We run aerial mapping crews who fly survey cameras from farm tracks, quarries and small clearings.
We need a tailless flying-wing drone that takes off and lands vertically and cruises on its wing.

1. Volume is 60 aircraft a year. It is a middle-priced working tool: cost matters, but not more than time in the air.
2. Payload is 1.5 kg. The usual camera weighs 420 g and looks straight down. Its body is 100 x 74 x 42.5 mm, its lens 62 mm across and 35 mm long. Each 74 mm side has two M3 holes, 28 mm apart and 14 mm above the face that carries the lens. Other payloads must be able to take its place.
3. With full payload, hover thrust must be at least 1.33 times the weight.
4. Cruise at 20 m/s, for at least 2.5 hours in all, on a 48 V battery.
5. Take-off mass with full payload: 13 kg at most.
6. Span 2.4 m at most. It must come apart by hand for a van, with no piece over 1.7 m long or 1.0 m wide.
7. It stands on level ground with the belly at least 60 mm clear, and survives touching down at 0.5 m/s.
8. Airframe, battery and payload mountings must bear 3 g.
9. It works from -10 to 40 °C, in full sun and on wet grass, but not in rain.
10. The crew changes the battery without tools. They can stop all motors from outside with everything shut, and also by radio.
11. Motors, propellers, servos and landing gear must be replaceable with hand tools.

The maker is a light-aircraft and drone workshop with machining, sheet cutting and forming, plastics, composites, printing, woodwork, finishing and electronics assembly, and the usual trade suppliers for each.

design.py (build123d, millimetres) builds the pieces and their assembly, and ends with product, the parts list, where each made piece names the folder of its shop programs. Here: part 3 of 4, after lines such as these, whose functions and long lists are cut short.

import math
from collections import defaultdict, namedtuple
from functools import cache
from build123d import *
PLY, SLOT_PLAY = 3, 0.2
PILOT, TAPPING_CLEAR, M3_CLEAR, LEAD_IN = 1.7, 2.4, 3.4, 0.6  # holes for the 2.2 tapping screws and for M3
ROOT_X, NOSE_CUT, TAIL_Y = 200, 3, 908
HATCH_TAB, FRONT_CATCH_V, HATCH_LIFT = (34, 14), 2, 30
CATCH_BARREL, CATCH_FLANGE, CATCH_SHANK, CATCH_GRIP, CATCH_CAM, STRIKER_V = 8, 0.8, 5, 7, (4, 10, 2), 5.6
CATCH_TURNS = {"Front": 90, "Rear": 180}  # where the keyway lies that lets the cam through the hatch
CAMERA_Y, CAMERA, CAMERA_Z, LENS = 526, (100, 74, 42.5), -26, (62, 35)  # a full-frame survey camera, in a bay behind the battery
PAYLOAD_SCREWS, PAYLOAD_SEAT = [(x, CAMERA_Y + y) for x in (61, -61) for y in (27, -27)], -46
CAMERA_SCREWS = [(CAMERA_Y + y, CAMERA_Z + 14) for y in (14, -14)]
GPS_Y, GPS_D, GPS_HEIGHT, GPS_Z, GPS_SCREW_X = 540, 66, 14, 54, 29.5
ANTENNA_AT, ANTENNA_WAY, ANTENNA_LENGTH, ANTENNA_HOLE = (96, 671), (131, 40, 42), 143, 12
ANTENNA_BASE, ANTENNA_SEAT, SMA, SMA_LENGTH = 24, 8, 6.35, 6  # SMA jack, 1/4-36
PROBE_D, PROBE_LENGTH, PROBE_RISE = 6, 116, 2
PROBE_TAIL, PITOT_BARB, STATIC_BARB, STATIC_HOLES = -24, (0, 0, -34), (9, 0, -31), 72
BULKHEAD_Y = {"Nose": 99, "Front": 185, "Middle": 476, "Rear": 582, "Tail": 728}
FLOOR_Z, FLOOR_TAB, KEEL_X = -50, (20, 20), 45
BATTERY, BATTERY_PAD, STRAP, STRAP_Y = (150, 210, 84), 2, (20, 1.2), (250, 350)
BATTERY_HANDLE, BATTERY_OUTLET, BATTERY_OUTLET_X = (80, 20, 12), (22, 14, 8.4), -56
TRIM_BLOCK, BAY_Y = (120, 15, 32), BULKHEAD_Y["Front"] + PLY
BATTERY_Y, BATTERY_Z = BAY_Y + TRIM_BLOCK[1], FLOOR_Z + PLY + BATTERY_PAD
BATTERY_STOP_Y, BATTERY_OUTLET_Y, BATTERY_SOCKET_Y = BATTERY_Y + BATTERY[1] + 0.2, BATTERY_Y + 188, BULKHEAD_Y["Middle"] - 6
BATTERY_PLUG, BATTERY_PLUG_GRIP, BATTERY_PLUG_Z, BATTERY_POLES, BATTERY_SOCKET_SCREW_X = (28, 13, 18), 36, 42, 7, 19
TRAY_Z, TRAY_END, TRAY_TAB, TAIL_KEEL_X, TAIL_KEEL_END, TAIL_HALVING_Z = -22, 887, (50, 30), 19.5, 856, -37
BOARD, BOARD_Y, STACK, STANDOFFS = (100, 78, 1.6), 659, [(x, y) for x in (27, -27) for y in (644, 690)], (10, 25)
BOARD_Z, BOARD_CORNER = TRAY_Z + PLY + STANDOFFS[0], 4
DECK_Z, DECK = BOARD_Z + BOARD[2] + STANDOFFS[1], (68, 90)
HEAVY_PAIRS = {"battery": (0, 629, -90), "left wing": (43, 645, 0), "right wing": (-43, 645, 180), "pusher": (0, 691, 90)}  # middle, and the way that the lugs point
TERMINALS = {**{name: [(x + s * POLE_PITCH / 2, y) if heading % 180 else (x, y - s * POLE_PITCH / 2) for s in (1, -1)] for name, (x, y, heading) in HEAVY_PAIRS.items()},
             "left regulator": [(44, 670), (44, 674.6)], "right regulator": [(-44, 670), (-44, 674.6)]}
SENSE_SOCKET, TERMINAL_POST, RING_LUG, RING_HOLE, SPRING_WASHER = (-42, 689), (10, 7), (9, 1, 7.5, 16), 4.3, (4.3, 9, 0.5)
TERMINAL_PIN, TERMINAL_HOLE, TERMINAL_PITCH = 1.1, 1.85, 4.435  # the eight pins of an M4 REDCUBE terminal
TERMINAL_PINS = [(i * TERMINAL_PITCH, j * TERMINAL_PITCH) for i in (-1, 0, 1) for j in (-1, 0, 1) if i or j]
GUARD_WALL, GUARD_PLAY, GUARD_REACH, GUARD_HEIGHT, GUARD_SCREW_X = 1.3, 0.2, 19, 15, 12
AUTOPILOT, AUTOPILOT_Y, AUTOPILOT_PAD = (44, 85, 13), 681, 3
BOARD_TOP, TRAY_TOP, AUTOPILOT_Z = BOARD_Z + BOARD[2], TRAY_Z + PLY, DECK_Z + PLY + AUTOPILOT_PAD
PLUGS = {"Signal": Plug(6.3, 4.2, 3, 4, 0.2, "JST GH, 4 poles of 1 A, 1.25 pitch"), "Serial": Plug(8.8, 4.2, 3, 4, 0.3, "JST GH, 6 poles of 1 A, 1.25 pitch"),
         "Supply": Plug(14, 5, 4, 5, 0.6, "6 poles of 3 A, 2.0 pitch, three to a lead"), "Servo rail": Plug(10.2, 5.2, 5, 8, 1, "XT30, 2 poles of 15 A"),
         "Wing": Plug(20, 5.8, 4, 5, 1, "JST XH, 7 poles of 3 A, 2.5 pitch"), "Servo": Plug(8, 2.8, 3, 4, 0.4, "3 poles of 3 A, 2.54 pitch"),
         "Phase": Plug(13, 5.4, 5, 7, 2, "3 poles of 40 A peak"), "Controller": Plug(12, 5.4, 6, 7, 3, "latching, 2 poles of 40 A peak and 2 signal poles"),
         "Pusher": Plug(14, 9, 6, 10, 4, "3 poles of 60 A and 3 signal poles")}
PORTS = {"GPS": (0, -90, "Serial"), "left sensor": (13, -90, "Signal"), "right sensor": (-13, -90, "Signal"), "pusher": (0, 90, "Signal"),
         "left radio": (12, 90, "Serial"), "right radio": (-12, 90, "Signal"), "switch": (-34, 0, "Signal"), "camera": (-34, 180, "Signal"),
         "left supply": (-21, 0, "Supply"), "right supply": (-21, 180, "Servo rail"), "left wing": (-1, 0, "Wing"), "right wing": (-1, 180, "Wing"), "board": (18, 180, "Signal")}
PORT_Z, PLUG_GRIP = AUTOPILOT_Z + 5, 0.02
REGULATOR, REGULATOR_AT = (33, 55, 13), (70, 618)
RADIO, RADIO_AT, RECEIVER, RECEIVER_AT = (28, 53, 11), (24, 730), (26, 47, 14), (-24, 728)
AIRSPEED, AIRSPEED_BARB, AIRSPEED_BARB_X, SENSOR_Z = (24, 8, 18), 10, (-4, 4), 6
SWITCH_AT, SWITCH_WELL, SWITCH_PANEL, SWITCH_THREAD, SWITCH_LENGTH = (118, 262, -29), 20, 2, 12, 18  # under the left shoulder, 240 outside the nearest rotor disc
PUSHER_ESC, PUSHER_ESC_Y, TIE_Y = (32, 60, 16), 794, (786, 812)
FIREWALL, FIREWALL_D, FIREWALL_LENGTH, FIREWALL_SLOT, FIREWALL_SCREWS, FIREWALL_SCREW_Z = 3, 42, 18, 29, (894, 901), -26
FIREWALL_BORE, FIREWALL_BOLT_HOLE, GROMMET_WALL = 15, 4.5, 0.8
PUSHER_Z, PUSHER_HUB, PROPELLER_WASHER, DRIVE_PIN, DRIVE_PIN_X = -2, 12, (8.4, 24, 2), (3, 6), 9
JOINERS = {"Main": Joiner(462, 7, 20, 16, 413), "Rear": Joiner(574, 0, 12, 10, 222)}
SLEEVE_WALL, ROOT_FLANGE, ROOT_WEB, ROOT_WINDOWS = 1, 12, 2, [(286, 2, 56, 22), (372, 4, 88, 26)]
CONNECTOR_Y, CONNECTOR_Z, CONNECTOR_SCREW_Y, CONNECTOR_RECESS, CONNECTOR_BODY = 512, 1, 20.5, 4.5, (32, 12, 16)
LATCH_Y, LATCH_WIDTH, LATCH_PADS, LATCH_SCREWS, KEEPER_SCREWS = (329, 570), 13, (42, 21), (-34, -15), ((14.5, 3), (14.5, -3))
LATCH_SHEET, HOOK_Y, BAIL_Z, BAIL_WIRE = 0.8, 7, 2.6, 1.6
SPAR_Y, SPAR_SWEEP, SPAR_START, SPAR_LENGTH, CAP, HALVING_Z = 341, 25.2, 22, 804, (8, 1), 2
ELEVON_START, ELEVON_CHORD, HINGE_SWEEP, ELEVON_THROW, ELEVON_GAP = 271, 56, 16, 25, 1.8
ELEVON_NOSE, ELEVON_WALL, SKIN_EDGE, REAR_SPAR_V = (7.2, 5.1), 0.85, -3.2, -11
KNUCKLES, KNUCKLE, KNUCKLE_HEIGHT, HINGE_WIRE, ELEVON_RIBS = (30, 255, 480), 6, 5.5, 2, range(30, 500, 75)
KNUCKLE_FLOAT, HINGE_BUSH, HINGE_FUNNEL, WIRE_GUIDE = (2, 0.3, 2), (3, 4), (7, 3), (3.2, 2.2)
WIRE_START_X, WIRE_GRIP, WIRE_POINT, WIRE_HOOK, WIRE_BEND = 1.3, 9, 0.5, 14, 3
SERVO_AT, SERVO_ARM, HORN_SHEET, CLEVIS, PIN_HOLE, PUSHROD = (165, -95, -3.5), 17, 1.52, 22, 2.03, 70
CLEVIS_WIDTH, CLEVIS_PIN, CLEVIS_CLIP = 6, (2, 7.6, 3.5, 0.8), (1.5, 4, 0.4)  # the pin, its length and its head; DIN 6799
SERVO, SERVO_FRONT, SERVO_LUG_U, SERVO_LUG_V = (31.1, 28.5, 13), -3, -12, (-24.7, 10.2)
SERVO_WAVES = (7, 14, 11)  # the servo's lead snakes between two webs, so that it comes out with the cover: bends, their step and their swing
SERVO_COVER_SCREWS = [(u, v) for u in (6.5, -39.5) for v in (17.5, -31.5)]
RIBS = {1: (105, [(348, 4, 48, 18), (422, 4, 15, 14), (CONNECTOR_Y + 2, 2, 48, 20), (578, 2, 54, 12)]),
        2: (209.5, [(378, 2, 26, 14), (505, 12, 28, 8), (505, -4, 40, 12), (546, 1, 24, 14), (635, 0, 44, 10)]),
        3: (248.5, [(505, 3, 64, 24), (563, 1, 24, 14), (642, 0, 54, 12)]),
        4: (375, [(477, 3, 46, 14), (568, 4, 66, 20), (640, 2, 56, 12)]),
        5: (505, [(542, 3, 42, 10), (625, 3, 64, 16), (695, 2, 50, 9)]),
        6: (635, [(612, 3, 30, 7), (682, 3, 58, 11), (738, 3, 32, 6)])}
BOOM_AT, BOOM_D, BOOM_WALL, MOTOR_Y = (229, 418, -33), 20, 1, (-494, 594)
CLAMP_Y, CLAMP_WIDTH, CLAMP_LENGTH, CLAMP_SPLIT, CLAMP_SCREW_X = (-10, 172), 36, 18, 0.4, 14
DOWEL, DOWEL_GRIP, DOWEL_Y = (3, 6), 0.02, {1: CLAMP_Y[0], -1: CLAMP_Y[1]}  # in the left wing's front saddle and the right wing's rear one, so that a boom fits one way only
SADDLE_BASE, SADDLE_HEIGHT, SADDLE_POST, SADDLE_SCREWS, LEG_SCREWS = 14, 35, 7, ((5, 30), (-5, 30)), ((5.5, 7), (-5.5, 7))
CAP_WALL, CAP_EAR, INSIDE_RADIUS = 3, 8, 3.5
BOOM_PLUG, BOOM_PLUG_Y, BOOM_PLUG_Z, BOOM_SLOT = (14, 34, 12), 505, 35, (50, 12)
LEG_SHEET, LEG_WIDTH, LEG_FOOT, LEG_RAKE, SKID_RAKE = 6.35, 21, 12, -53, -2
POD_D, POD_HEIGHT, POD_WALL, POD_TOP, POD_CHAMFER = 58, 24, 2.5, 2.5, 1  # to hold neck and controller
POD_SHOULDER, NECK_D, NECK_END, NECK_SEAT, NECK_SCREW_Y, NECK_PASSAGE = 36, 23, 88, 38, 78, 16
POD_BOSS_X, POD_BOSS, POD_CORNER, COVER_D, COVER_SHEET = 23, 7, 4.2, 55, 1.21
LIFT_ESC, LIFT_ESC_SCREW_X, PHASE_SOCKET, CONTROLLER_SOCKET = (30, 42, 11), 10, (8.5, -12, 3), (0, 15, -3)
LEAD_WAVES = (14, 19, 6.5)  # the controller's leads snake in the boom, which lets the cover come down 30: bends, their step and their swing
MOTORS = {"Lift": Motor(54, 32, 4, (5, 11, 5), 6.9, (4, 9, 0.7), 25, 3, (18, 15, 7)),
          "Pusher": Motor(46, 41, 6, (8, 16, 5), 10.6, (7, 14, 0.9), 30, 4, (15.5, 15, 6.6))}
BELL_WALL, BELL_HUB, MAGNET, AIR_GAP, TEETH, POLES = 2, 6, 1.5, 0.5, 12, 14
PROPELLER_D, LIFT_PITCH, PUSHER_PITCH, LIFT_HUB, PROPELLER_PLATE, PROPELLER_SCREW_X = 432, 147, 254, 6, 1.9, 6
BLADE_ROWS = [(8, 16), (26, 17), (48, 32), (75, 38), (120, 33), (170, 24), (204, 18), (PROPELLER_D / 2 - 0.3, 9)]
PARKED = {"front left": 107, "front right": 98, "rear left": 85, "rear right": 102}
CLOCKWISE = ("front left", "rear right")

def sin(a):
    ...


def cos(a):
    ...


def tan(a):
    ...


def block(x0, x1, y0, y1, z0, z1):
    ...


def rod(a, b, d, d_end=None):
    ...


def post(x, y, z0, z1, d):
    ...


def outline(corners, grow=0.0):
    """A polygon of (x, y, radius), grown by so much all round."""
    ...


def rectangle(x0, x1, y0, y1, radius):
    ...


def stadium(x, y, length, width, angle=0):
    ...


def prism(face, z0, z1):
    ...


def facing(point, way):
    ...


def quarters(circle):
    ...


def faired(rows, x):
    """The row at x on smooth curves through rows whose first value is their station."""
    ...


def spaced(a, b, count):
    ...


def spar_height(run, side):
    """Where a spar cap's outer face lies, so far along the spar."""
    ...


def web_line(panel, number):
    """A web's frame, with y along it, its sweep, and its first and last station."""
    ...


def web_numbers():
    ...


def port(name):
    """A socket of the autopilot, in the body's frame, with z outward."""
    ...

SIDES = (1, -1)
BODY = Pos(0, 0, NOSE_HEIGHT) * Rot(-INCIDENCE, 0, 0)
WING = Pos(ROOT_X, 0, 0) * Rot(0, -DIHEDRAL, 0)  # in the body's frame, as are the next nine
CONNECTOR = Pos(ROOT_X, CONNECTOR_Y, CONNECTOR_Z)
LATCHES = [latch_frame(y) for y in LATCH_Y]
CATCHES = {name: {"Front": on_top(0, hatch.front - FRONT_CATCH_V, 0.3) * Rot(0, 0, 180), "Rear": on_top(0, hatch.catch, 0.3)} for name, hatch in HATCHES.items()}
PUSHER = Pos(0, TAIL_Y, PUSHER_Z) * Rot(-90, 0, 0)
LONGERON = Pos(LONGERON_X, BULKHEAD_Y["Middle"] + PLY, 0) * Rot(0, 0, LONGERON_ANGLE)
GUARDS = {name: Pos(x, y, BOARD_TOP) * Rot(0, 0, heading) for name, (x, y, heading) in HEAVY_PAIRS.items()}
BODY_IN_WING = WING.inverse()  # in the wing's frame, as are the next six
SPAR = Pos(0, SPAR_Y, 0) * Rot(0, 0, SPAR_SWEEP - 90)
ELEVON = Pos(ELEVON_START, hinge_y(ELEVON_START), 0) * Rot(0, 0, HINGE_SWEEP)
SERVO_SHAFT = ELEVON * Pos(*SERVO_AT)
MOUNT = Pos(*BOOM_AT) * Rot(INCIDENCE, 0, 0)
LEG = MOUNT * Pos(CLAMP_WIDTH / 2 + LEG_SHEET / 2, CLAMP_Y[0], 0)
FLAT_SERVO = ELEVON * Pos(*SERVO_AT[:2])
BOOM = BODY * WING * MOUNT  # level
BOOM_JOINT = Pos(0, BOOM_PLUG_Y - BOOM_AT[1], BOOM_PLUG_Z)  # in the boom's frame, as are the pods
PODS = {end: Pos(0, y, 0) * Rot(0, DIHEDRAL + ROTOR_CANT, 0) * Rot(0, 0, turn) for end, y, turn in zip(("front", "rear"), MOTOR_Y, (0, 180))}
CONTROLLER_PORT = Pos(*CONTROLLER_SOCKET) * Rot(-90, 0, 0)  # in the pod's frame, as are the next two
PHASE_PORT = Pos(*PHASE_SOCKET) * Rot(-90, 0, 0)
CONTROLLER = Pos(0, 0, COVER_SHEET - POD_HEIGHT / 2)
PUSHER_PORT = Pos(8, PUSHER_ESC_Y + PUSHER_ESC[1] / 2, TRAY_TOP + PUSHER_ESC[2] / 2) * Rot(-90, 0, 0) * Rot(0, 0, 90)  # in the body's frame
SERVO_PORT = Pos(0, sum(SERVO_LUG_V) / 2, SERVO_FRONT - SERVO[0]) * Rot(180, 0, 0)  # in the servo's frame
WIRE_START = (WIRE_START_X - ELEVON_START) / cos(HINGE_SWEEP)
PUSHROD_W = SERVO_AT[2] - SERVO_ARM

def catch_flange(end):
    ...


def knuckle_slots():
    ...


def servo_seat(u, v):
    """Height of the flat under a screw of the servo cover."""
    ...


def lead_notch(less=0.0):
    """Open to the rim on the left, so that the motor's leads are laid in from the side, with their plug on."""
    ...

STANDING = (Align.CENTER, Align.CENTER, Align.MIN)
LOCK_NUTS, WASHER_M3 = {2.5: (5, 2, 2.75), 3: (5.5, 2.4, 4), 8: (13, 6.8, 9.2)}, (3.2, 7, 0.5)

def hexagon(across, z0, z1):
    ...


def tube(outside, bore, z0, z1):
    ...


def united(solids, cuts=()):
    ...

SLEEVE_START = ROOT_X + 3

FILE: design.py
def make_joiner(name):
    joiner = JOINERS[name]
    with BuildPart() as part:
        add(tube(joiner.d, joiner.bore, 0.5 - joiner.reach, joiner.reach - 0.5))
        chamfer(edges().filter_by(GeomType.CIRCLE).group_by(SortBy.RADIUS)[-1], LEAD_IN)
    return part.part


def make_body_sleeve(name):
    joiner, half = JOINERS[name], 2 * ROOT_X - SLEEVE_START
    return united([tube(joiner.d + 2 * SLEEVE_WALL, joiner.d + 0.1, -half, half)])


@cache
def make_wing_sleeve():
    """Closed at its end, which keeps the joiner centred"""
    joiner = JOINERS["Main"]
    return united([post(0, 0, SLEEVE_START, joiner.reach + SLEEVE_WALL, joiner.d + 2 * SLEEVE_WALL)], [post(0, 0, ROOT_X, joiner.reach, joiner.d + 0.1)])


@cache
def make_spar_cap():
    return united([block(-CAP[0] / 2, CAP[0] / 2, 0, SPAR_LENGTH, -CAP[1] / 2, CAP[1] / 2)])


@cache
def make_wire_guide():
    return united([tube(*WIRE_GUIDE, WIRE_START + WIRE_GRIP, -0.6)])


# ---------------------------------------------------------------- motors and propellers
def motor_room(motor):
    """Diameter of the laminations and of the bearing tube, and the height of the tube."""
    return motor.d - 2 * (BELL_WALL + MAGNET + AIR_GAP), motor.bearing[1] + 4, motor.height - BELL_HUB - 0.5


def bearing_heights(motor):
    return 0, motor_room(motor)[2] - motor.bearing[2]


def laminations(motor):
    core, hub, top = motor_room(motor)
    with BuildSketch() as sketch:
        Circle(hub / 2 + 2)
        with PolarLocations(core / 4, TEETH):
            Rectangle(core / 2 - 1, 2.6)
        with PolarLocations(core / 2 - 0.9, TEETH):
            Rectangle(1, core / 5)
    return prism(sketch.face(), motor.base + 3.5, top - 2)


@cache
def make_stator(name):
    motor = MOTORS[name]
    (bore, outside, width), (_, hub, top) = motor.bearing, motor_room(motor)
    with BuildPart() as part:
        with BuildSketch():
            Circle(motor.d / 2 - 2)
            with PolarLocations(motor.vent[0], 4):
                SlotOverall(*motor.vent[1:], rotation=90, mode=Mode.SUBTRACT)
        extrude(amount=motor.base)
        add([post(0, 0, 0, top, hub), laminations(motor)])
        add([post(x, y, 0, motor.base, motor.thread) for x, y in quarters(motor.circle)], mode=Mode.SUBTRACT)
        add([post(0, 0, 0, top, outside - 1.5), *(post(0, 0, z, z + width, outside) for z in bearing_heights(motor))], mode=Mode.SUBTRACT)
    return part.part


@cache
def make_windings(name):
    motor = MOTORS[name]
    core, hub, top = motor_room(motor)
    return united([tube(core - 3.2, hub + 5, motor.base + 1.5, top)], [laminations(motor)])


@cache
def make_bell(name):
    """With its magnets and shaft."""
    motor = MOTORS[name]
    bore, (groove, _, clip), top = motor.bearing[0], motor.clip, motor_room(motor)[2]
    radius, inside, skirt = motor.d / 2, motor.d / 2 - BELL_WALL, motor.base + 0.5
    with BuildPart() as part:
        with BuildSketch(Plane.XZ):
            Polygon((0, -2), (bore / 2, -2), (bore / 2, -0.1 - clip), (groove / 2, -0.1 - clip), (groove / 2, -0.05), (bore / 2, -0.05), (bore / 2, top),
                    (motor.ring / 2, top), (motor.ring / 2, top + 0.5), (10, top + 0.5), (11, motor.height - 3.5), (inside, motor.height - 4.5), (inside, skirt),
                    (radius, skirt), (radius, motor.height - 3.5), (radius - 2, motor.height - 1.5), (11, motor.height), (0, motor.height), align=None)
        revolve(axis=Axis.Z)
        with BuildSketch(Plane.XY.offset(motor.base + 3)):
            with PolarLocations(inside - MAGNET / 2 + 0.3, POLES):
                Rectangle(MAGNET + 0.6, motor.d / 7)
        extrude(amount=top - motor.base - 4.5)
        with BuildSketch(Plane.XY.offset(motor.height)):
            with PolarLocations(radius - 8, 6):
                SlotOverall(radius / 2, 6, rotation=90)
        extrude(amount=-5, mode=Mode.SUBTRACT)
        if name == "Lift":  # a 4 mm pilot, and two M3 12 apart
            add(post(0, 0, motor.height, motor.height + LIFT_HUB + 1.5, 4))
            add([post(s * PROPELLER_SCREW_X, 0, motor.height - 5.5, motor.height, 3) for s in SIDES], mode=Mode.SUBTRACT)
        else:  # M8, and two drive pins that clock the propeller to the index sensor
            add(post(0, 0, motor.height, motor.height + PUSHER_HUB + 13, 8))
            add([post(s * DRIVE_PIN_X, 0, motor.height, motor.height + DRIVE_PIN[1], DRIVE_PIN[0]) for s in SIDES])
    return part.part


@cache
def make_e_clip(groove, outside, thickness):  # DIN 6799
    return united([tube(outside, groove, 0, thickness)], [block(0, outside, -0.42 * groove, 0.42 * groove, 0, thickness)])


def blade(pitch, hub):
    """Along x; it turns about +z and thrusts that way."""
    def section(r):
        chord, = faired(BLADE_ROWS, r)
        free = sin(90 * min(max((r - 14) / 56, 0), 1)) ** 2
        twist = math.degrees(math.atan(pitch / (2 * math.pi * r))) * free
        thick = (hub - 1) * (1 - free) + free * chord * hub / (45 + r / 5)
        points = [(chord * (0.5 * cos(a) - 0.1 * free), thick * sin(a) * (0.5 + 0.2 * free * cos(a)) + 0.04 * free * chord * sin(a) ** 2) for a in range(0, 360, 30)]
        return Wire([Edge.make_spline([(r, y * cos(twist) - z * sin(twist), hub / 2 + y * sin(twist) + z * cos(twist)) for y, z in points], periodic=True, parameters=list(range(13)))])
    return Solid.make_loft([section(r) for r in spaced(6, BLADE_ROWS[-1][0], 24)])


@cache
def make_lift_propeller(clockwise):
    one = blade(LIFT_PITCH, LIFT_HUB).mirror(Plane.XZ) if clockwise else blade(LIFT_PITCH, LIFT_HUB)
    holes = [post(0, 0, -1, 9, 4.05), *(post(s * PROPELLER_SCREW_X, 0, -1, 9, 3.2) for s in SIDES)]
    return united([post(0, 0, 0, LIFT_HUB, 23), one, Rot(0, 0, 180) * one], holes)


def make_pusher_propeller():
    """Turns anticlockwise seen from its nut, which so tightens; on the drive pins it lies level when the motor is parked"""
    one = blade(PUSHER_PITCH, PUSHER_HUB).mirror(Plane.XZ)
    pins = [post(s * DRIVE_PIN_X, 0, PUSHER_HUB - DRIVE_PIN[1] - 1, PUSHER_HUB + 1, DRIVE_PIN[0] + 0.05) for s in SIDES]
    return united([post(0, 0, 0, PUSHER_HUB, 28), one, Rot(0, 0, 180) * one], [post(0, 0, -1, 14, 8.1), *pins])

# ---------------------------------------------------------------- servo and linkage
@cache
def make_servo_case():
    """z along the output shaft, y across the case."""
    length, width, thickness = SERVO
    middle = sum(SERVO_LUG_V) / 2
    with BuildPart() as part:
        with BuildSketch(Plane.XY.offset(SERVO_FRONT)):
            with Locations((0, middle)):
                RectangleRounded(thickness, width, 1.5)
        extrude(amount=-length)
        with BuildSketch(Plane.XY.offset(SERVO_LUG_U)):
            with Locations((0, middle)):
                RectangleRounded(9, width + 12, 1.5)
            with Locations(*[(0, v) for v in SERVO_LUG_V]):
                Circle(TAPPING_CLEAR / 2, mode=Mode.SUBTRACT)
        extrude(amount=1.5)
        add(post(0, 0, SERVO_FRONT, SERVO_FRONT + 1, 10))
        add([post(0, 0, SERVO_FRONT - 5, 0, 6.06), post(0, 0, SERVO_FRONT - 5, SERVO_FRONT - 3.9, 8.1)], mode=Mode.SUBTRACT)
        add(SERVO_PORT * plug_pocket("Servo"), mode=Mode.SUBTRACT)
    return part.part


@cache
def make_servo_arm():
    """On the 25-tooth spline of the output shaft."""
    with BuildPart() as part:
        with BuildSketch():
            Circle(4.5)
            with Locations((0, -SERVO_ARM / 2)):
                SlotCenterToCenter(SERVO_ARM, 5.5, rotation=90)
            with Locations((0, -SERVO_ARM)):
                Circle(PIN_HOLE / 2, mode=Mode.SUBTRACT)
        extrude(amount=1, both=True)
        add([post(0, 0, SERVO_FRONT - 4.95, 2, 6), post(0, 0, SERVO_FRONT - 4.95, SERVO_FRONT - 3.95, 8)])
    return part.part


@cache
def make_clevis():  # M2; its pin lies along x
    body = [rod((0, 9, 0), (0, CLEVIS, 0), 4.4), Plane.YZ.location * prism(stadium(5, 0, 14.6, 4.6), -CLEVIS_WIDTH / 2, CLEVIS_WIDTH / 2)]
    return united(body, [block(-1.1, 1.1, -4, 10, -4, 4), rod((-4, 0, 0), (4, 0, 0), PIN_HOLE), rod((0, 11, 0), (0, CLEVIS, 0), 2)])


@cache
def make_clevis_pin():
    """Its head bears on z = 0; the groove for the E-clip lies just beyond the fork."""
    (d, length, head, height), (groove, _, clip) = CLEVIS_PIN, CLEVIS_CLIP
    with BuildPart() as part:
        add([post(0, 0, -length, 0, d), post(0, 0, 0, height, head)])
        chamfer(edges().group_by(Axis.Z)[0], 0.2)
        add(tube(head, groove, -CLEVIS_WIDTH - clip - 0.1, -CLEVIS_WIDTH - 0.05), mode=Mode.SUBTRACT)
    return part.part


# ---------------------------------------------------------------- latches and catches
@cache
def make_latch():
    """Over-centre draw latch; y runs out along the span."""
    heel, toe, pivot, half = -LATCH_PADS[0] + 3, -9, -24, LATCH_WIDTH / 2 - 2.2
    bow = HOOK_Y + LATCH_SHEET + BAIL_WIRE / 2
    with BuildPart() as part:
        with BuildSketch(Plane.YZ):
            add(outline([(heel, 0, 0), (toe, 0, 0), (toe, 5.5, 2), (pivot, 5.5, 20), (heel, 3.4, 1)]))
        extrude(amount=half, both=True)
        add(block(LATCH_SHEET - half, half - LATCH_SHEET, heel, toe, LATCH_SHEET, 3), mode=Mode.SUBTRACT)
        add([post(0, y, LATCH_SHEET, 9, 5) for y in LATCH_SCREWS] + [post(0, y, 0, 9, TAPPING_CLEAR) for y in LATCH_SCREWS], mode=Mode.SUBTRACT)
        add(prism(rectangle(-half - 2, half + 2, pivot - BAIL_WIRE / 2, bow + BAIL_WIRE / 2, 2), BAIL_Z - BAIL_WIRE / 2, BAIL_Z + BAIL_WIRE / 2)
            - block(-half - 0.4, half + 0.4, pivot + BAIL_WIRE / 2, bow - BAIL_WIRE / 2, 0, 9))
    return part.part


@cache
def make_keeper():
    top = BAIL_Z + BAIL_WIRE / 2 + 0.1
    hook = [block(-3.5, 3.5, HOOK_Y, HOOK_Y + LATCH_SHEET, 0, top + LATCH_SHEET), block(-3.5, 3.5, HOOK_Y, HOOK_Y + 2, top, top + LATCH_SHEET)]
    return united([prism(rectangle(-5.6, 5.6, HOOK_Y - 2, LATCH_PADS[1] - 3, 2), 0, LATCH_SHEET), *hook], [post(x, y, 0, 2, TAPPING_CLEAR) for y, x in KEEPER_SCREWS])


def cam(grow=0.0):
    width, reach, thickness = CATCH_CAM
    return block(-width / 2 - grow, width / 2 + grow, 0, reach, -CATCH_GRIP - thickness - grow, -CATCH_GRIP + 2 * grow)


@cache
def make_catch_body(end):
    """The cam turns a quarter in its skirt; the oval flange is bonded over the keyway, and seals it."""
    foot = -CATCH_GRIP - CATCH_CAM[2]
    swept = [cam(0.02), Rot(0, 0, 90) * cam(0.02), block(-9, 0, 0, 9, foot - 1, 0.04 - CATCH_GRIP)]
    return united([post(0, 0, foot, 0, CATCH_BARREL), post(0, 0, 0, CATCH_FLANGE, 11), prism(catch_flange(end), 0, CATCH_FLANGE)], [post(0, 0, foot, 1, CATCH_SHANK + 0.06), *swept])


@cache
def make_catch_key(end):
    """A low bow-tie head at a hatch's front, a wing at its rear."""
    neck = CATCH_FLANGE + 0.05
    with BuildPart() as part:
        add([post(0, 0, -CATCH_GRIP - CATCH_CAM[2], neck, CATCH_SHANK), cam(), post(0, 0, neck, neck + 1, 8)])
        if end == "Front":
            with BuildSketch(Plane.XY.offset(neck + 0.5)):
                Rectangle(18, 5)
                with Locations((9.5, 0), (-9.5, 0)):
                    SlotOverall(14, 10, rotation=90)
            extrude(amount=3)
        else:
            with BuildSketch(Plane.YZ):
                with Locations((0, neck + 0.5)):
                    Trapezoid(20, 7.5, 70, align=(Align.CENTER, Align.MIN))
                fillet(vertices().group_by(Axis.Y)[-1], 3)
            extrude(amount=1.5, both=True)
    return part.part


# ---------------------------------------------------------------- electrics
@cache
def make_case(width, length, height):
    """A boxed or sleeved unit, standing on z = 0."""
    with BuildPart() as part:
        Box(width, length, height, align=STANDING)
        fillet(edges().filter_by(Axis.Z), min(width, length) / 10)
        chamfer(edges().group_by(Axis.Z)[-1], 0.6)
    return part.part


@cache
def make_lift_controller():
    """In the pod's frame."""
    x, y, z = PHASE_SOCKET
    socket = block(x - PLUGS["Phase"].width / 2 - 0.6, x + PLUGS["Phase"].width / 2 + 0.6, y - 7, y, -1, z + 3.3)
    holes = [CONTROLLER * post(s * LIFT_ESC_SCREW_X, 0, 0, 6, 2.5) for s in SIDES]
    recess = block(-10, 10, CONTROLLER_SOCKET[1], LIFT_ESC[1], CONTROLLER_SOCKET[2] - 4, z)
    return united([CONTROLLER * make_case(*LIFT_ESC), socket], [*holes, recess, CONTROLLER_PORT * plug_pocket("Controller"), PHASE_PORT * plug_pocket("Phase", 0)])


def make_pusher_controller():
    return united([Pos(0, PUSHER_ESC_Y, TRAY_TOP) * make_case(*PUSHER_ESC)], [PUSHER_PORT * plug_pocket("Pusher")])


def make_battery():
    width, length, height = BATTERY
    with BuildPart() as part:
        Box(width, length, height, align=(Align.CENTER, Align.MIN, Align.MIN))
        fillet(edges().filter_by(Axis.Y), 4)
        with Locations((BATTERY_OUTLET_X, BATTERY_OUTLET_Y - BATTERY_Y, height)):
            Box(*BATTERY_OUTLET, align=(Align.CENTER, Align.MIN, Align.MIN))
        span, webbing, rise = BATTERY_HANDLE
        with BuildSketch(Plane.XZ.offset(-length / 2)):
            with Locations((0, height)):
                Trapezoid(span, rise, 40, align=(Align.CENTER, Align.MIN))
                Trapezoid(span - 4, rise - STRAP[1], 40, align=(Align.CENTER, Align.MIN), mode=Mode.SUBTRACT)
        extrude(amount=webbing / 2, both=True)
    return part.part


@cache
def make_band(half, z0, z1, radius, width, thickness):
    """A strap or cable tie, drawn tight round a section."""
    loop = rectangle(-half - thickness, half + thickness, z0 - thickness, z1 + thickness, radius + thickness) - rectangle(-half, half, z0, z1, radius)
    return united([Plane.XZ.location * prism(loop.face(), -width / 2, width / 2)])


def plug_face(width, height, less=0.0, key=2):
    """Keyed by two cut corners."""
    w, h = width / 2 - less, height / 2 - less
    return outline([(w, -h, 0), (w, h - key, 0), (w - key, h, 0), (key - w, h, 0), (-w, h - key, 0), (-w, -h, 0)])


def connector(size, nose, flange=None):
    """z = 0 is the mating face and the body lies below it; a nose stands above it, or is a pocket if negative."""
    width, height, length = size
    solids, cuts = [prism(rectangle(-width / 2, width / 2, -height / 2, height / 2, 1), -length, 0)], []
    (solids if nose > 0 else cuts).append(prism(plug_face(width, height, 1.5 - PLUG_GRIP * (nose > 0)), 0, nose))
    if flange:
        screw, z, hole = flange
        solids.append(prism(rectangle(-screw - 3.8, screw + 3.8, -height / 2, height / 2, 1), z - 2, z))
        cuts += [post(s * screw, 0, z - 2, z, hole) for s in SIDES]
    return united(solids, cuts)


@cache
def make_root_connector(nose):
    return connector(CONNECTOR_BODY, nose, (CONNECTOR_SCREW_Y, 2 - CONNECTOR_RECESS, TAPPING_CLEAR))


def make_battery_socket():
    return connector(BATTERY_PLUG, -10, (BATTERY_SOCKET_SCREW_X, -4, 2.7))


def make_battery_plug():
    return connector((*BATTERY_PLUG[:2], BATTERY_PLUG_GRIP), 9.5)


@cache
def make_boom_socket():
    width, length, _ = BOOM_PLUG
    return united([block(-CLAMP_WIDTH / 2, CLAMP_WIDTH / 2, -length / 2 - 1, length / 2 + 1, 0, 14)], [prism(plug_face(width, length, 1.5), 0, 7)])


@cache
def make_boom_plug():
    return connector(BOOM_PLUG, 6.5)


def plug_prism(kind, z0, z1, less=0.0):
    return prism(plug_face(*PLUGS[kind][:2], less, 1), z0, z1)


def plug_pocket(kind, past=1):
    return plug_prism(kind, -PLUGS[kind].inside, past, PLUG_GRIP)


@cache
def make_plug(kind):
    return united([plug_prism(kind, -PLUGS[kind].inside, PLUGS[kind].outside)])


@cache
def make_terminal():
    """M4; soldered into the power board by eight pins, which take the screw's torque."""
    side, height = TERMINAL_POST
    pins = [block(x - TERMINAL_PIN / 2, x + TERMINAL_PIN / 2, y - TERMINAL_PIN / 2, y + TERMINAL_PIN / 2, -BOARD[2] - 1, 0) for x, y in TERMINAL_PINS]
    return united([block(-side / 2, side / 2, -side / 2, side / 2, 0, height), *pins], [post(0, 0, 0, height, 4)])


@cache
def make_ring_lug():
    """Its barrel lies along x."""
    ring, sheet, barrel, length = RING_LUG
    solids = [post(0, 0, 0, sheet, ring), block(0, length - 7, -3, 3, 0, sheet), rod((length - 9, 0, barrel / 2 + 0.2), (length, 0, barrel / 2 + 0.2), barrel)]
    return united(solids, [post(0, 0, 0, sheet, RING_HOLE)])


def make_autopilot():
    return united([Pos(0, AUTOPILOT_Y, AUTOPILOT_Z) * make_case(*AUTOPILOT)], [port(name) * plug_pocket(kind) for name, (_, _, kind) in PORTS.items()])


@cache
def make_grommet():
    """Edging that lines the firewall's notch, in the firewall's frame."""
    edging = [prism(lead_notch(), -FIREWALL, 0), prism(lead_notch(-GROMMET_WALL / 2), -FIREWALL - GROMMET_WALL, -FIREWALL)]
    return united(edging, [prism(lead_notch(GROMMET_WALL), -FIREWALL - 1, 1), block(FIREWALL_D / 2 - 2.5, FIREWALL_D, -10, 10, -5, 1)])


def make_airspeed_sensor():
    width, depth, height = AIRSPEED
    return united([block(-width / 2, width / 2, -depth, 0, -height / 2, height / 2), *(rod((x, -depth, 0), (x, -depth - AIRSPEED_BARB, 0), 3) for x in AIRSPEED_BARB_X)])


def make_safety_switch():
    """The panel's outer face is z = 0, and the button points down."""
    return united([post(0, 0, 0, SWITCH_LENGTH, SWITCH_THREAD), post(0, 0, -1.5, 0, SWITCH_THREAD + 2), post(0, 0, -3, -1.5, SWITCH_THREAD - 3)])


def make_switch_nut():
    return united([hexagon(14, 0, 2)], [post(0, 0, 0, 2, SWITCH_THREAD)])


def make_probe():
    """Pitot pressure runs down the inner tube; static pressure from four side holes down the gap round it."""
    branch = Vector(1.9, 0, PROBE_TAIL + 2.5)
    with BuildPart() as part:
        add(post(0, 0, PROBE_TAIL, PROBE_LENGTH, PROBE_D))
        fillet(edges().group_by(Axis.Z)[-1], 1.8)
        add([rod((0, 0, PROBE_TAIL), PITOT_BARB, 3), rod(branch, STATIC_BARB, 3)])
        add([rod(PITOT_BARB, (0, 0, PROBE_LENGTH), 2), tube(PROBE_D - 1.4, 3, PROBE_TAIL + 1, STATIC_HOLES + 2), rod(branch, STATIC_BARB, 1.2)], mode=Mode.SUBTRACT)
        add([Rot(0, 0, a) * rod((2, 0, STATIC_HOLES), (PROBE_D, 0, STATIC_HOLES), 0.8) for a in range(45, 360, 90)], mode=Mode.SUBTRACT)
    return part.part


def make_gps():
    with BuildPart() as part:
        Cylinder(GPS_D / 2, GPS_HEIGHT, align=STANDING)
        fillet(edges().group_by(Axis.Z)[-1], 3)
        add([prism(stadium(s * (GPS_SCREW_X + 5), 0, 15.5, 5.5), 2, GPS_HEIGHT) for s in SIDES], mode=Mode.SUBTRACT)
        add([post(s * GPS_SCREW_X, 0, 0, 2, TAPPING_CLEAR) for s in SIDES], mode=Mode.SUBTRACT)
    return part.part


@cache
def make_antenna_jack():  # SMA
    mouth = ANTENNA_BASE + SMA_LENGTH
    return united([post(0, 0, ANTENNA_SEAT, mouth, SMA)], [post(0, 0, mouth - 1.9, mouth, 4.6), post(0, 0, mouth - 5, mouth, 0.9)])


@cache
def make_whip():
    nut = [post(0, 0, ANTENNA_BASE, 33, 8), rod((0, 0, 33), (0, 0, 42), 8, 4)]
    return united([*nut, rod((0, 0, 42), (0, 0, ANTENNA_LENGTH), 4, 3)], [post(0, 0, ANTENNA_BASE, ANTENNA_BASE + SMA_LENGTH + 1.2, SMA)])


def make_camera():
    holes = [rod((s * CAMERA[0] / 2, y - CAMERA_Y, z - CAMERA_Z), (s * (CAMERA[0] / 2 - 5), y - CAMERA_Y, z - CAMERA_Z), 3) for s in SIDES for y, z in CAMERA_SCREWS]
    return united([make_case(*CAMERA), post(0, 0, -LENS[1], 0, LENS[0])], [*holes, post(0, 0, -LENS[1], 1.5 - LENS[1], LENS[0] - 6)])


# ---------------------------------------------------------------- placing, joining and order of assembly
AIRFRAME, HERE, UP, DOWN = "airframe", Location(), (0, 0, 1), (0, 0, -1)
ALONG_X, ALONG_Y = Rot(0, 90, 0), Rot(-90, 0, 0)  # turn a piece's z that way
at, bodies = defaultdict(list), defaultdict(list, {AIRFRAME: []})
joins, joints, stops, loops, drives, cables, rotors = [], [], [], [], [], [], {}
HANDS, POLE_COLOURS, PHASES, ROOT_POLES = {1: "left", -1: "right"}, ("red", "black"), ("blue", "yellow", "orange"), (-11, -4.5)


def listed(vector):
    return [round(v, 4) for v in vector]


class Bench:
    """A sub-assembly in its frame; side -1 mirrors all places to the right-hand side."""

    def __init__(self, name, frame, side=1):
        self.name, self.frame, self.side, self.steps = name, frame, side, []

    def point(self, place, point=(0, 0, 0)):
        p = (self.frame * place * Pos(*point)).position
        return Vector(self.side * p.X, p.Y, p.Z)

    def way(self, place, way):
        return (self.point(place, way) - self.point(place)).normalized()

    def world(self, place):
        return Plane(self.point(place), x_dir=self.way(place, (self.side, 0, 0)), z_dir=self.way(place, UP)).location

    def copy(self, piece, place=HERE, body=AIRFRAME, **joined):
        at[piece].append(self.world(place))
        name = f"{piece}-{len(at[piece])}"
        if body != AIRFRAME:
            bodies[body].append(name)
        joins.extend([name, other, kind] for kind, others in joined.items() for other in others)
        return name

    def step(self, copies, place=HERE, way=UP, travel=80, **more):
        moves = {"path": [listed(self.way(place, m) * Vector(m).length) for m in way]} if isinstance(way, list) else {"from": listed(self.way(place, way)), "travel": travel}
        self.steps.append({"put": copies, **(more if "in_place" in more else moves | more)} if self.steps else {"put": copies})

    def put(self, piece, place=HERE, way=UP, travel=80, body=AIRFRAME, **joined):
        """The way that it comes from is given in the piece's own frame."""
        name = self.copy(piece, place, body, **joined)
        self.step([name], place, way, travel)
        return name

    def screws(self, piece, places, travel=20, body=AIRFRAME):
        return [self.put(piece, place, UP, travel, body) for place in places]

    def fit(self, group, place=HERE, way=UP, travel=150):
        self.steps.append({"group": group.name, "steps": group.steps})
        self.step(["@" + group.name], place, way, travel)

    def aside(self, name):
        return Bench(f"{self.name} {name}", self.frame, self.side)

    def half(self, side):
        """The same bench, for one side."""
        half = Bench(self.name, self.frame, side)
        half.steps = self.steps
        return half

    def hinge(self, name, on, place, axis, **more):
        joints.append({"name": name, "type": "hinge", "on": on, "moves": name, "at": listed(self.point(place)), "axis": listed(self.way(place, axis)), **more})

    def points(self, place, *points):
        return [self.point(place, p) for p in points]


def cable(d, colour, corners):
    """From corner to corner, bent at a little over three diameters."""
    ways = [(b - a).normalized() for a, b in zip(corners, corners[1:])]
    through = [(corners[0], ways[0])]
    for corner, before, after in zip(corners[1:], ways, ways[1:]):
        back = max(3.4 * d * tan(before.get_angle(after) / 2), 1.2 * d)
        through += [(corner - before * back, before), (corner + after * back, after)]
    cables.append({"d": d, "finish": f"{colour} rubber", "through": [[AIRFRAME, listed(p), listed(w)] for p, w in (*through, (corners[-1], ways[-1]))]})


def ribbon(d, colours, corners, up):
    """Leads side by side, in a plane square to up; a first leg along up keeps its spacing."""
    flat = [(b - a).cross(up) for a, b in zip(corners, corners[1:])]
    sides = [(n if n.length > 0.01 else flat[1]).normalized() for n in flat]
    mitres = [sides[0], *((a + b) / (1 + a.dot(b)) for a, b in zip(sides, sides[1:])), sides[-1]]
    for k, colour in enumerate(colours):
        cable(d, colour, [p + m * (k - (len(colours) - 1) / 2) * (d + 0.1) for p, m in zip(corners, mitres)])


def outrunner(bench, name, place, rotor, axis, rated, peak, rpm, turned=0, **more):
    motor = MOTORS[name]
    stator, bell = bench.copy(f"{name} stator", place), bench.copy(f"{name} bell", place * Rot(0, 0, turned), rotor)
    parts = [stator, bell, bench.copy(f"{name} windings", place), bench.copy(f"{name} shaft clip", place * Pos(0, 0, -0.075 - motor.clip[2]), rotor)]
    for z in bearing_heights(motor):
        parts += [bench.copy(f"{name} bearing outer ring", place * Pos(0, 0, z)), bench.copy(f"{name} bearing inner ring", place * Pos(0, 0, z), rotor)]
    bench.step(parts, place, UP, 60)
    bench.hinge(rotor, AIRFRAME, place, axis, **more)
    drives.append({"joint": rotor, "by": [stator, bell], "rated": rated, "peak": peak, "speed": 6 * rpm})
    return bell


def under(x, y, z):
    """A screw that goes in from below."""
    return Pos(x, y, z) * Rot(180, 0, 0)


def lift_unit(name, frame):
    """Pod and motor, and the cover with the controller, which goes on once the pod is on the boom.
    The cover comes down 30 on the slack of its leads, where both plugs are mated by hand and in sight."""
    unit, motor, top = Bench(name + " lift unit", frame), MOTORS["Lift"], POD_HEIGHT / 2
    unit.put("Motor pod")
    outrunner(unit, "Lift", Pos(0, 0, top), name + " rotor", DOWN if name in CLOCKWISE else UP, 0.9, 1.5, 10500, turned=PARKED[name])
    unit.screws("Screw M3x6", [under(x, y, top - POD_TOP) for x, y in quarters(motor.circle)], 30)
    cover = unit.aside("cover")
    cover.put("Pod cover", Pos(0, 0, -top))
    controller = cover.put("Lift controller")
    cover.screws("Button screw M2.5x6", [under(s * LIFT_ESC_SCREW_X, 0, -top) for s in SIDES])
    cover.put("Phase plug", PHASE_PORT, UP, 8, press=[controller])
    cover.put("Controller plug", CONTROLLER_PORT, UP, 15, press=[controller])
    (x, y, z), slot = PHASE_SOCKET, -motor.vent[0]
    loop = [(-1.5, slot, top + motor.base + 1.5), (-1.5, slot, z), (-15, -2, z), (-15, 19, z), (x, 19, z), (x, y + PLUGS["Phase"].outside, z)]
    ribbon(2.6, PHASES, unit.points(HERE, *loop), unit.way(HERE, UP))
    return unit, cover


def boom(wing, hand):
    """The tube is wired first, from the plug in its slot to those that hang from its ends; the pods slide on over these."""
    bench, (_, plug_y, plug_z) = Bench(hand + " boom", BOOM, wing.side), BOOM_JOINT.position
    tube_ = bench.put(f"{hand.title()} boom")
    bench.put("Boom liner", HERE, (0, 1, 0), 620, glue=[tube_])
    seat = bench.put("Plug seat", HERE, UP, 15, glue=[tube_])
    bench.put("Boom plug", BOOM_JOINT, UP, 15, glue=[seat])
    for (end, place), way in zip(PODS.items(), (-1, 1)):
        bench.put("Boom end", place, (0, -1, 0), 60, glue=[tube_])
        unit, cover = lift_unit(f"{end} {hand}", bench.world(place))
        bench.fit(unit, place, (0, -1, 0), 90)
        bench.put("Screw M3x30", place * Pos(NECK_D / 2, NECK_SCREW_Y, 0) * ALONG_X, UP, 40)
        bench.put("Lock nut M3", place * Pos(-NECK_D / 2, NECK_SCREW_Y, 0) * ALONG_X.inverse(), UP, 15)
        bench.fit(cover, place, DOWN, 30)
        bench.screws("Button screw M2.5x6", [place * under(s * POD_BOSS_X, 0, -POD_HEIGHT / 2) for s in SIDES])
        back, level, (bends, step, swing) = CONTROLLER_SOCKET[1] + PLUGS["Controller"].outside, CONTROLLER_SOCKET[2], LEAD_WAVES
        for d, colour, x, lead, z in ((3.6, "red", -1.9, 6, -4.8), (3.6, "black", 1.9, 6, -4.8), (2, "white", 5.1, 13, -4)):
            drop = bench.points(HERE, (-way * min(x, 3.5), plug_y + way * lead, plug_z - BOOM_PLUG[2]), (-way * min(x, 3.5), plug_y + way * lead, z if d > 2 else 1))
            waves = [(x, NECK_END + step * (k + 1), -swing * (-1) ** k) for k in range(bends, 0, -1)]
            run = [(x, NECK_END + step * (bends + 2), z), *waves, (x, NECK_END + step, z), (x, NECK_SCREW_Y - 10, z), (x, back + 12, level), (x, back, level)]
            cable(d, colour, drop + bench.points(place, *run))
        rotors[f"{end} {hand}"] = unit.frame * Pos(0, 0, POD_HEIGHT / 2 + MOTORS["Lift"].height) * Rot(0, 0, PARKED[f"{end} {hand}"])
    return bench


def hard_point(wing):
    """Ribs 2 and 3 with the two saddles and the boom's socket between them."""
    bench = wing.aside("hard point")
    inner = bench.put("Rib 2", Pos(RIBS[2][0], 0, 0))
    saddles = [bench.put("Boom saddle", MOUNT * Pos(0, y, 0), (1, 0, 0), glue=[inner]) for y in CLAMP_Y]
    bench.put("Boom dowel", MOUNT * Pos(0, DOWEL_Y[wing.side], SADDLE_BASE - DOWEL[1]), UP, 40, press=[saddles[CLAMP_Y.index(DOWEL_Y[wing.side])]])
    socket = bench.put("Boom socket", MOUNT * BOOM_JOINT, (1, 0, 0), glue=[inner])
    outer = bench.put("Rib 3", Pos(RIBS[3][0], 0, 0), (1, 0, 0), glue=[socket, *saddles])
    seats = [MOUNT * facing((s * (CLAMP_WIDTH / 2 + PLY), clamp + y, z), (s, 0, 0)) for s in SIDES for clamp in CLAMP_Y for y, z in SADDLE_SCREWS]
    bench.screws("Washer M3", seats)
    bench.screws("Screw M3x10", [seat * Pos(0, 0, WASHER_M3[2]) for seat in seats])
    return bench, [inner, outer]


def spar_cap_place(side):
    z0, z1 = (spar_height(run, side) - side * CAP[1] / 2 for run in (SPAR_START, SPAR_START + SPAR_LENGTH))
    return SPAR * Pos(0, SPAR_START, z0) * Rot(math.degrees(math.atan2(z1 - z0, SPAR_LENGTH)), 0, 0)


def elevon_drive(wing, hand):
    """Servo on its cover, pushrod and both pins."""
    Hand, arm_body, rod_body, elevon = hand.title(), f"{hand} servo", f"{hand} pushrod", f"{hand} elevon"
    bench, shaft = wing.aside("servo"), SERVO_SHAFT * ALONG_X
    bench.put(f"{Hand} servo cover")
    servo = [bench.copy("Servo case", shaft), bench.copy("Servo arm", shaft * Rot(0, 0, 90), arm_body)]
    bench.step(servo, SERVO_SHAFT, UP, 40)
    bench.screws("Tapping screw", [shaft * Pos(0, v, SERVO_LUG_U + 1.5) for v in SERVO_LUG_V], 10)
    bench.put("Servo plug", shaft * SERVO_PORT, UP, 8, press=servo[:1])
    wing.fit(bench, HERE, DOWN, 50)
    wing.screws("Tapping screw", [FLAT_SERVO * under(u, v, servo_seat(u, v)) for u, v in SERVO_COVER_SCREWS])
    ends = [ELEVON * Pos(SERVO_AT[0], v, PUSHROD_W) * Rot(0, 0, turn) for v, turn in ((SERVO_AT[1], 0), (0, 180))]
    link = wing.aside("pushrod")
    link.put("Pushrod", ends[0] * Pos(0, (PUSHROD - SERVO_AT[1]) / 2, 0) * ALONG_Y, body=rod_body)
    for end in ends:
        link.put("Nut M2", end * Pos(0, CLEVIS, 0) * ALONG_Y, DOWN, 15, rod_body)
    for end in ends:
        link.put("Clevis", end, (0, -1, 0), 20, rod_body)
    wing.fit(link, HERE, DOWN, 30)
    for end in ends:
        head = end * Pos(CLEVIS_WIDTH / 2, 0, 0) * ALONG_X
        pin = wing.put("Clevis pin", head, UP, 12, rod_body)
        wing.put("Clevis clip", head * Pos(0, 0, -CLEVIS_WIDTH - CLEVIS_CLIP[2] - 0.075) * Rot(0, 0, 90 + 90 * wing.side), (-wing.side, 0, 0), 6, rod_body, snap=[pin])
    span = (wing.side, 0, 0)
    wing.hinge(elevon, AIRFRAME, ELEVON * Pos(KNUCKLES[1], 0, 0), span, range=[-ELEVON_THROW, ELEVON_THROW])
    wing.hinge(arm_body, AIRFRAME, SERVO_SHAFT, span)
    wing.hinge(rod_body, arm_body, ends[0], span)
    loops.append({"between": [rod_body, elevon], "at": listed(wing.point(ends[1])), "axis": listed(wing.way(ELEVON, span))})
    ratio = -PUSHROD_W / SERVO_ARM
    drives.append({"joint": elevon, "by": servo, "rated": round(0.4 * ratio, 2), "peak": round(0.75 * ratio, 2), "speed": round(660 / ratio)})


def wing_harness(wing):
    start = lambda y: wing.points(BODY_IN_WING * CONNECTOR, (CONNECTOR_BODY[2], y, 0), (45, y, 0))
    for d, colour, y, end in ((5.2, "red", ROOT_POLES[0], -7), (5.2, "black", ROOT_POLES[1], -0.5), (3, "white", 4, 7)):
        cable(d, colour, start(y) + wing.points(HERE, (130, BOOM_PLUG_Y + end, 4), (170, BOOM_PLUG_Y + end, 12), (BOOM_AT[0] - CLAMP_WIDTH / 2, BOOM_PLUG_Y + end, 12)))
    (bends, step, swing), inner, outer = SERVO_WAVES, Vector(255, 564, 1), Vector(365, 621, -1)
    waves = [(inner + outer) / 2 + (outer - inner).normalized() * step * (k - (bends - 1) / 2) + Vector(0, 0, swing * (-1) ** k) for k in range(bends)]
    for v, colour in ((-1.4, "brown"), (0, "red"), (1.4, "orange")):
        lead = wing.points(Pos(0, v, 0), (110, 528, 2), (200, 542, 1), inner, *waves, outer)
        cable(1.3, colour, start(11 + v) + lead + wing.points(SERVO_SHAFT, (-58, v - 7, 0), (SERVO_FRONT - SERVO[0] - PLUGS["Servo"].outside, v - 7, 0)))


def build_wing(side):
    hand = HANDS[side]
    Hand, wing = hand.title(), Bench(hand + " wing", BODY * WING, side)
    lower = wing.put(f"{Hand} lower skin")
    wing.put(f"{Hand} servo frame", glue=[lower])
    strips = [wing.put(f"{Hand} {part} nose strip", glue=[lower]) for part in ("inner", "outer")]
    webs = [wing.copy(f"{panel} web {number}", web_line(panel, number)[0], glue=[lower]) for panel, number in web_numbers()]
    wing.step(webs)
    cap = wing.put("Spar cap", spar_cap_place(-1), glue=[lower])
    spar = wing.put("Main spar", SPAR, glue=[cap])
    ribs = [wing.put(f"Rib {n}", Pos(RIBS[n][0], 0, 0), glue=[lower, spar]) for n in (1, 4, 5, 6)]
    mount, pair = hard_point(wing)
    wing.fit(mount)
    joins.extend([rib_, other, "glue"] for rib_ in pair for other in (lower, spar))
    sleeve = wing.put("Main wing sleeve", BODY_IN_WING * Pos(0, *JOINERS["Main"][:2]) * ALONG_X, DOWN, 230, glue=[ribs[0], pair[0]])
    root = wing.copy(f"{Hand} root rib", glue=[lower, sleeve])
    wing.step([root], BODY_IN_WING, (-1, 0, 0), 40)
    face = BODY_IN_WING * CONNECTOR * Rot(90, -90, 0)
    wing.put("Root plug", face, UP, 30)  # while the wing is open, so that its leads are laid to the boom's socket and the servo
    wing.screws("Tapping screw", [face * Pos(s * CONNECTOR_SCREW_Y, 0, 2 - CONNECTOR_RECESS) for s in SIDES])
    hinge_line = wing.aside("rear spar")
    rear = [hinge_line.put("Rear spar", ELEVON * Pos(0, REAR_SPAR_V + PLY / 2, 0) * Rot(0, 0, -90), glue=[lower])]
    for u in KNUCKLES:
        lug = hinge_line.put("Hinge lug", ELEVON * Pos(u, 0, 0) * Rot(0, 90 - 90 * side, 0), (0, -1, 0), 20, glue=rear)
        hinge_line.put("Hinge bush", ELEVON * Pos(u + KNUCKLE / 2 - HINGE_BUSH[1], 0, 0) * ALONG_X, UP, 10, glue=[lug])
    wing.fit(hinge_line)
    rear.append(wing.put("Stub rib", Pos(ELEVON_START - PLY / 2, 0, 0), glue=[lower]))
    wing.put("Wire guide", ELEVON * ALONG_X, DOWN, 290, glue=[root])
    cap = wing.put("Spar cap", spar_cap_place(1), glue=[spar])
    boom_web = wing.put("Boom web", Pos(BOOM_AT[0], 0, 0), glue=[lower])
    tip = wing.put(f"{Hand} winglet", glue=[lower])
    wing.put(f"{Hand} upper skin", glue=[lower, root, tip, cap, *ribs, *pair, *rear, *strips, *webs, boom_web])
    flap = wing.aside("elevon")
    elevon = flap.put(f"{Hand} elevon", body=f"{hand} elevon")
    flap.put("Horn", ELEVON * Pos(SERVO_AT[0], 0, 0), DOWN, 20, f"{hand} elevon", glue=[elevon])
    for slot in knuckle_slots():
        for u, way in zip(slot, (-1, 1)):
            bush = flap.copy("Hinge bush", ELEVON * facing((u, 0, 0), (way, 0, 0)), f"{hand} elevon", glue=[elevon])
            flap.step([bush], ELEVON, [(-way * (HINGE_BUSH[1] + 0.5), 0, 0), (0, -20, 0)])
    wing.fit(flap, ELEVON, [(0, 5.5, 0), (0, 0, 60)])
    wing.put("Hinge wire", ELEVON * Pos(WIRE_START, 0, 0) * ALONG_X, DOWN, 810)
    keepers = []
    for latch in LATCHES:
        keepers.append(wing.put("Keeper", BODY_IN_WING * latch * Rot(0, 0, -90), UP, 20))
        wing.screws("Tapping screw", [BODY_IN_WING * latch * Pos(x, y, LATCH_SHEET) for x, y in KEEPER_SCREWS])
    elevon_drive(wing, hand)
    wing.step([wing.copy(f"{Hand} fairing", glue=[lower])], MOUNT, DOWN, 60)
    wing.put("Leg", LEG, DOWN, 60)
    wing.screws("Screw M3x12", [LEG * Pos(LEG_SHEET / 2, y, z) * ALONG_X for y, z in LEG_SCREWS], 25)
    wing.fit(boom(wing, hand), MOUNT, DOWN, 200)
    for y in CLAMP_Y:
        wing.put("Boom cap", MOUNT * Pos(0, y, 0), DOWN, 40)
        wing.screws("Screw M3x16", [MOUNT * under(s * CLAMP_SCREW_X, y, -CAP_EAR) for s in SIDES], 30)
    wing_harness(wing)
    return wing, keepers

def battery_bay(body, lower, tray, rear):
    """With the longerons, the body ribs and the joiners' sleeves; the longerons come down on the tray and into the rear bulkhead."""
    bench = body.aside("battery bay")
    floor = bench.put("Battery floor")
    keels = [bench.put("Keel", Pos(s * KEEL_X, 0, 0), DOWN, 50, glue=[floor, lower]) for s in SIDES]
    front, middle = (bench.put(f"{name} bulkhead", HERE, (0, way, 0), 20, glue=[floor, lower]) for name, way in (("Front", -1), ("Middle", 1)))
    bench.put("Battery pad", Pos(0, (BAY_Y + BATTERY_Y + BATTERY[1]) / 2, FLOOR_Z + PLY), glue=[floor])
    bench.put("Airspeed sensor", Pos(0, BULKHEAD_Y["Front"], SENSOR_Z), (0, -1, 0), 20, glue=[front])
    longerons = [bench.half(side).put("Longeron", LONGERON, (0, 1, 0), 20, glue=[middle, lower, tray, rear]) for side in SIDES]
    ribs = [bench.put("Left body rib", HERE, (1, 0, 0), 30, glue=[lower, middle])]
    sleeves = [bench.put(f"{name} body sleeve", Pos(0, j.y, j.z) * ALONG_X, DOWN, 2 * ROOT_X, glue=ribs) for name, j in JOINERS.items()]
    joins.extend([sleeves[1], longeron, "glue"] for longeron in longerons)
    ribs.append(bench.put("Right body rib", HERE, (-1, 0, 0), 30, glue=[lower, middle, *sleeves]))
    return bench, [front, middle, *longerons], ribs


def avionics(body, lower):
    bench = body.aside("avionics")
    tray = bench.put("Avionics tray", glue=[lower])
    for x, y in STACK:
        bench.put("Short standoff", Pos(x, y, TRAY_TOP))
    bench.screws("Button screw M3x8", [under(x, y, TRAY_Z) for x, y in STACK])
    board = bench.put("Power board", Pos(0, BOARD_Y, BOARD_Z))
    posts = [Pos(x, y, BOARD_TOP) * Rot(0, 0, heading) for name, (_, _, heading) in HEAVY_PAIRS.items() for x, y in TERMINALS[name]]
    bench.step([bench.copy("Board terminal", place, solder=[board]) for place in posts], HERE, UP, 10)
    bench.step([bench.copy("Terminal guard", place, glue=[board]) for place in GUARDS.values()], HERE, UP, 20)
    bench.step([bench.copy("Ring lug", place * Pos(0, 0, TERMINAL_POST[1])) for place in posts], HERE, UP, 10)
    seats = [place * Pos(0, 0, TERMINAL_POST[1] + RING_LUG[1]) for place in posts]
    bench.screws("Spring washer M4", seats)
    bench.screws("Screw M4x8", [seat * Pos(0, 0, SPRING_WASHER[2]) for seat in seats])
    bench.screws("Terminal cap", [place * Pos(0, 0, GUARD_HEIGHT) for place in GUARDS.values()])
    bench.screws("Tapping screw", [place * Pos(GUARD_SCREW_X, 0, GUARD_HEIGHT + GUARD_WALL) for place in GUARDS.values()])
    bench.screws("Long standoff", [Pos(x, y, BOARD_TOP) for x, y in STACK])
    deck = bench.put("Autopilot deck")
    bench.screws("Button screw M3x8", [Pos(x, y, DECK_Z + PLY) for x, y in STACK])
    foam = bench.put("Autopilot pad", Pos(0, AUTOPILOT_Y, DECK_Z + PLY), glue=[deck])
    autopilot = bench.put("Autopilot", glue=[foam])
    for name, (_, _, kind) in PORTS.items():
        bench.put(f"{kind} plug", port(name), UP, 8, press=[autopilot])
    taped = [("Regulator", (s * REGULATOR_AT[0], REGULATOR_AT[1])) for s in SIDES] + [("Telemetry radio", RADIO_AT), ("Receiver", RECEIVER_AT)]
    for piece, (x, y) in taped:
        bench.put(piece, Pos(x, y, TRAY_TOP), (math.copysign(1, x), 0, 0.05), glue=[tray])
    controller = bench.put("Pusher controller")
    for y in TIE_Y:
        bench.step([bench.copy("Cable tie", Pos(0, y, 0), tie=[controller, tray])], in_place="tied")
    return bench, tray, bench.put("Rear bulkhead", HERE, (0, -1, 0), 20, glue=[tray, lower])


def fit_pusher(body):
    """From behind, into the closed tail; its plug goes ahead through the tail ring, and is mated through the rear hatch."""
    bench, motor = body.aside("pusher unit"), MOTORS["Pusher"]
    firewall = bench.put("Firewall", PUSHER)
    bench.put("Grommet", PUSHER, (1, 0, 0), 15, glue=[firewall])
    outrunner(bench, "Pusher", PUSHER, "pusher", UP, 1.4, 2.3, 9100)
    bench.screws("Screw M4x8", [PUSHER * under(x, y, -FIREWALL) for x, y in quarters(motor.circle)], 30)
    plug = body.copy("Pusher plug", PUSHER_PORT, press=["Pusher controller-1"])
    body.step([plug], HERE, [(0, 10, 0), (-4, 0, 8), (0, 100, 0)])
    body.fit(bench, PUSHER, UP, 40)
    body.screws("Button screw M3x10", [under(0, y, FIREWALL_SCREW_Z) for y in FIREWALL_SCREWS])


def shut_hatch(body, name):
    lid, keys = f"{name.lower()} hatch", {}
    cover = body.put(f"{name} hatch", body=lid)
    for end, place in CATCHES[name].items():
        key = f"{lid} {end.lower()} catch"
        unit = [body.copy(f"{end} catch body", place, lid, glue=[cover]), body.copy(f"{end} catch key", place, key)]
        body.step(unit, place, UP, 25, turn={"at": listed(body.point(place)), "axis": listed(body.way(place, UP)), "angle": CATCH_TURNS[end]})
        body.hinge(key, lid, place, UP, range=[0, 90], holds_by=unit)
        stops.extend({"joint": key, "at": angle, "between": unit} for angle in (0, 90))
        keys[key] = 90
    joints.insert(-len(keys), {"name": lid, "type": "slide", "on": AIRFRAME, "moves": lid, "at": listed(body.point(CATCHES[name]["Rear"])), "axis": listed(body.way(HERE, UP)),
                               "range": [0, HATCH_LIFT], "after": keys, "comes_out": True, "holds_by": "hand"})
    stops.append({"joint": lid, "at": 0, "between": [cover, f"{name} hatch frame-1"]})


def payload(body):
    bench = body.aside("payload")
    bench.put("Payload cover")
    bench.put("Camera", Pos(0, CAMERA_Y, CAMERA_Z))
    bench.screws("Button screw M3x6", [facing((s * (CAMERA[0] / 2 + 2.5), y, z), (s, 0, 0)) for s in SIDES for y, z in CAMERA_SCREWS], 7)
    body.fit(bench, HERE, DOWN, 90)
    body.screws("Button screw M3x6", [under(x, y, PAYLOAD_SEAT - 2) for x, y in PAYLOAD_SCREWS])
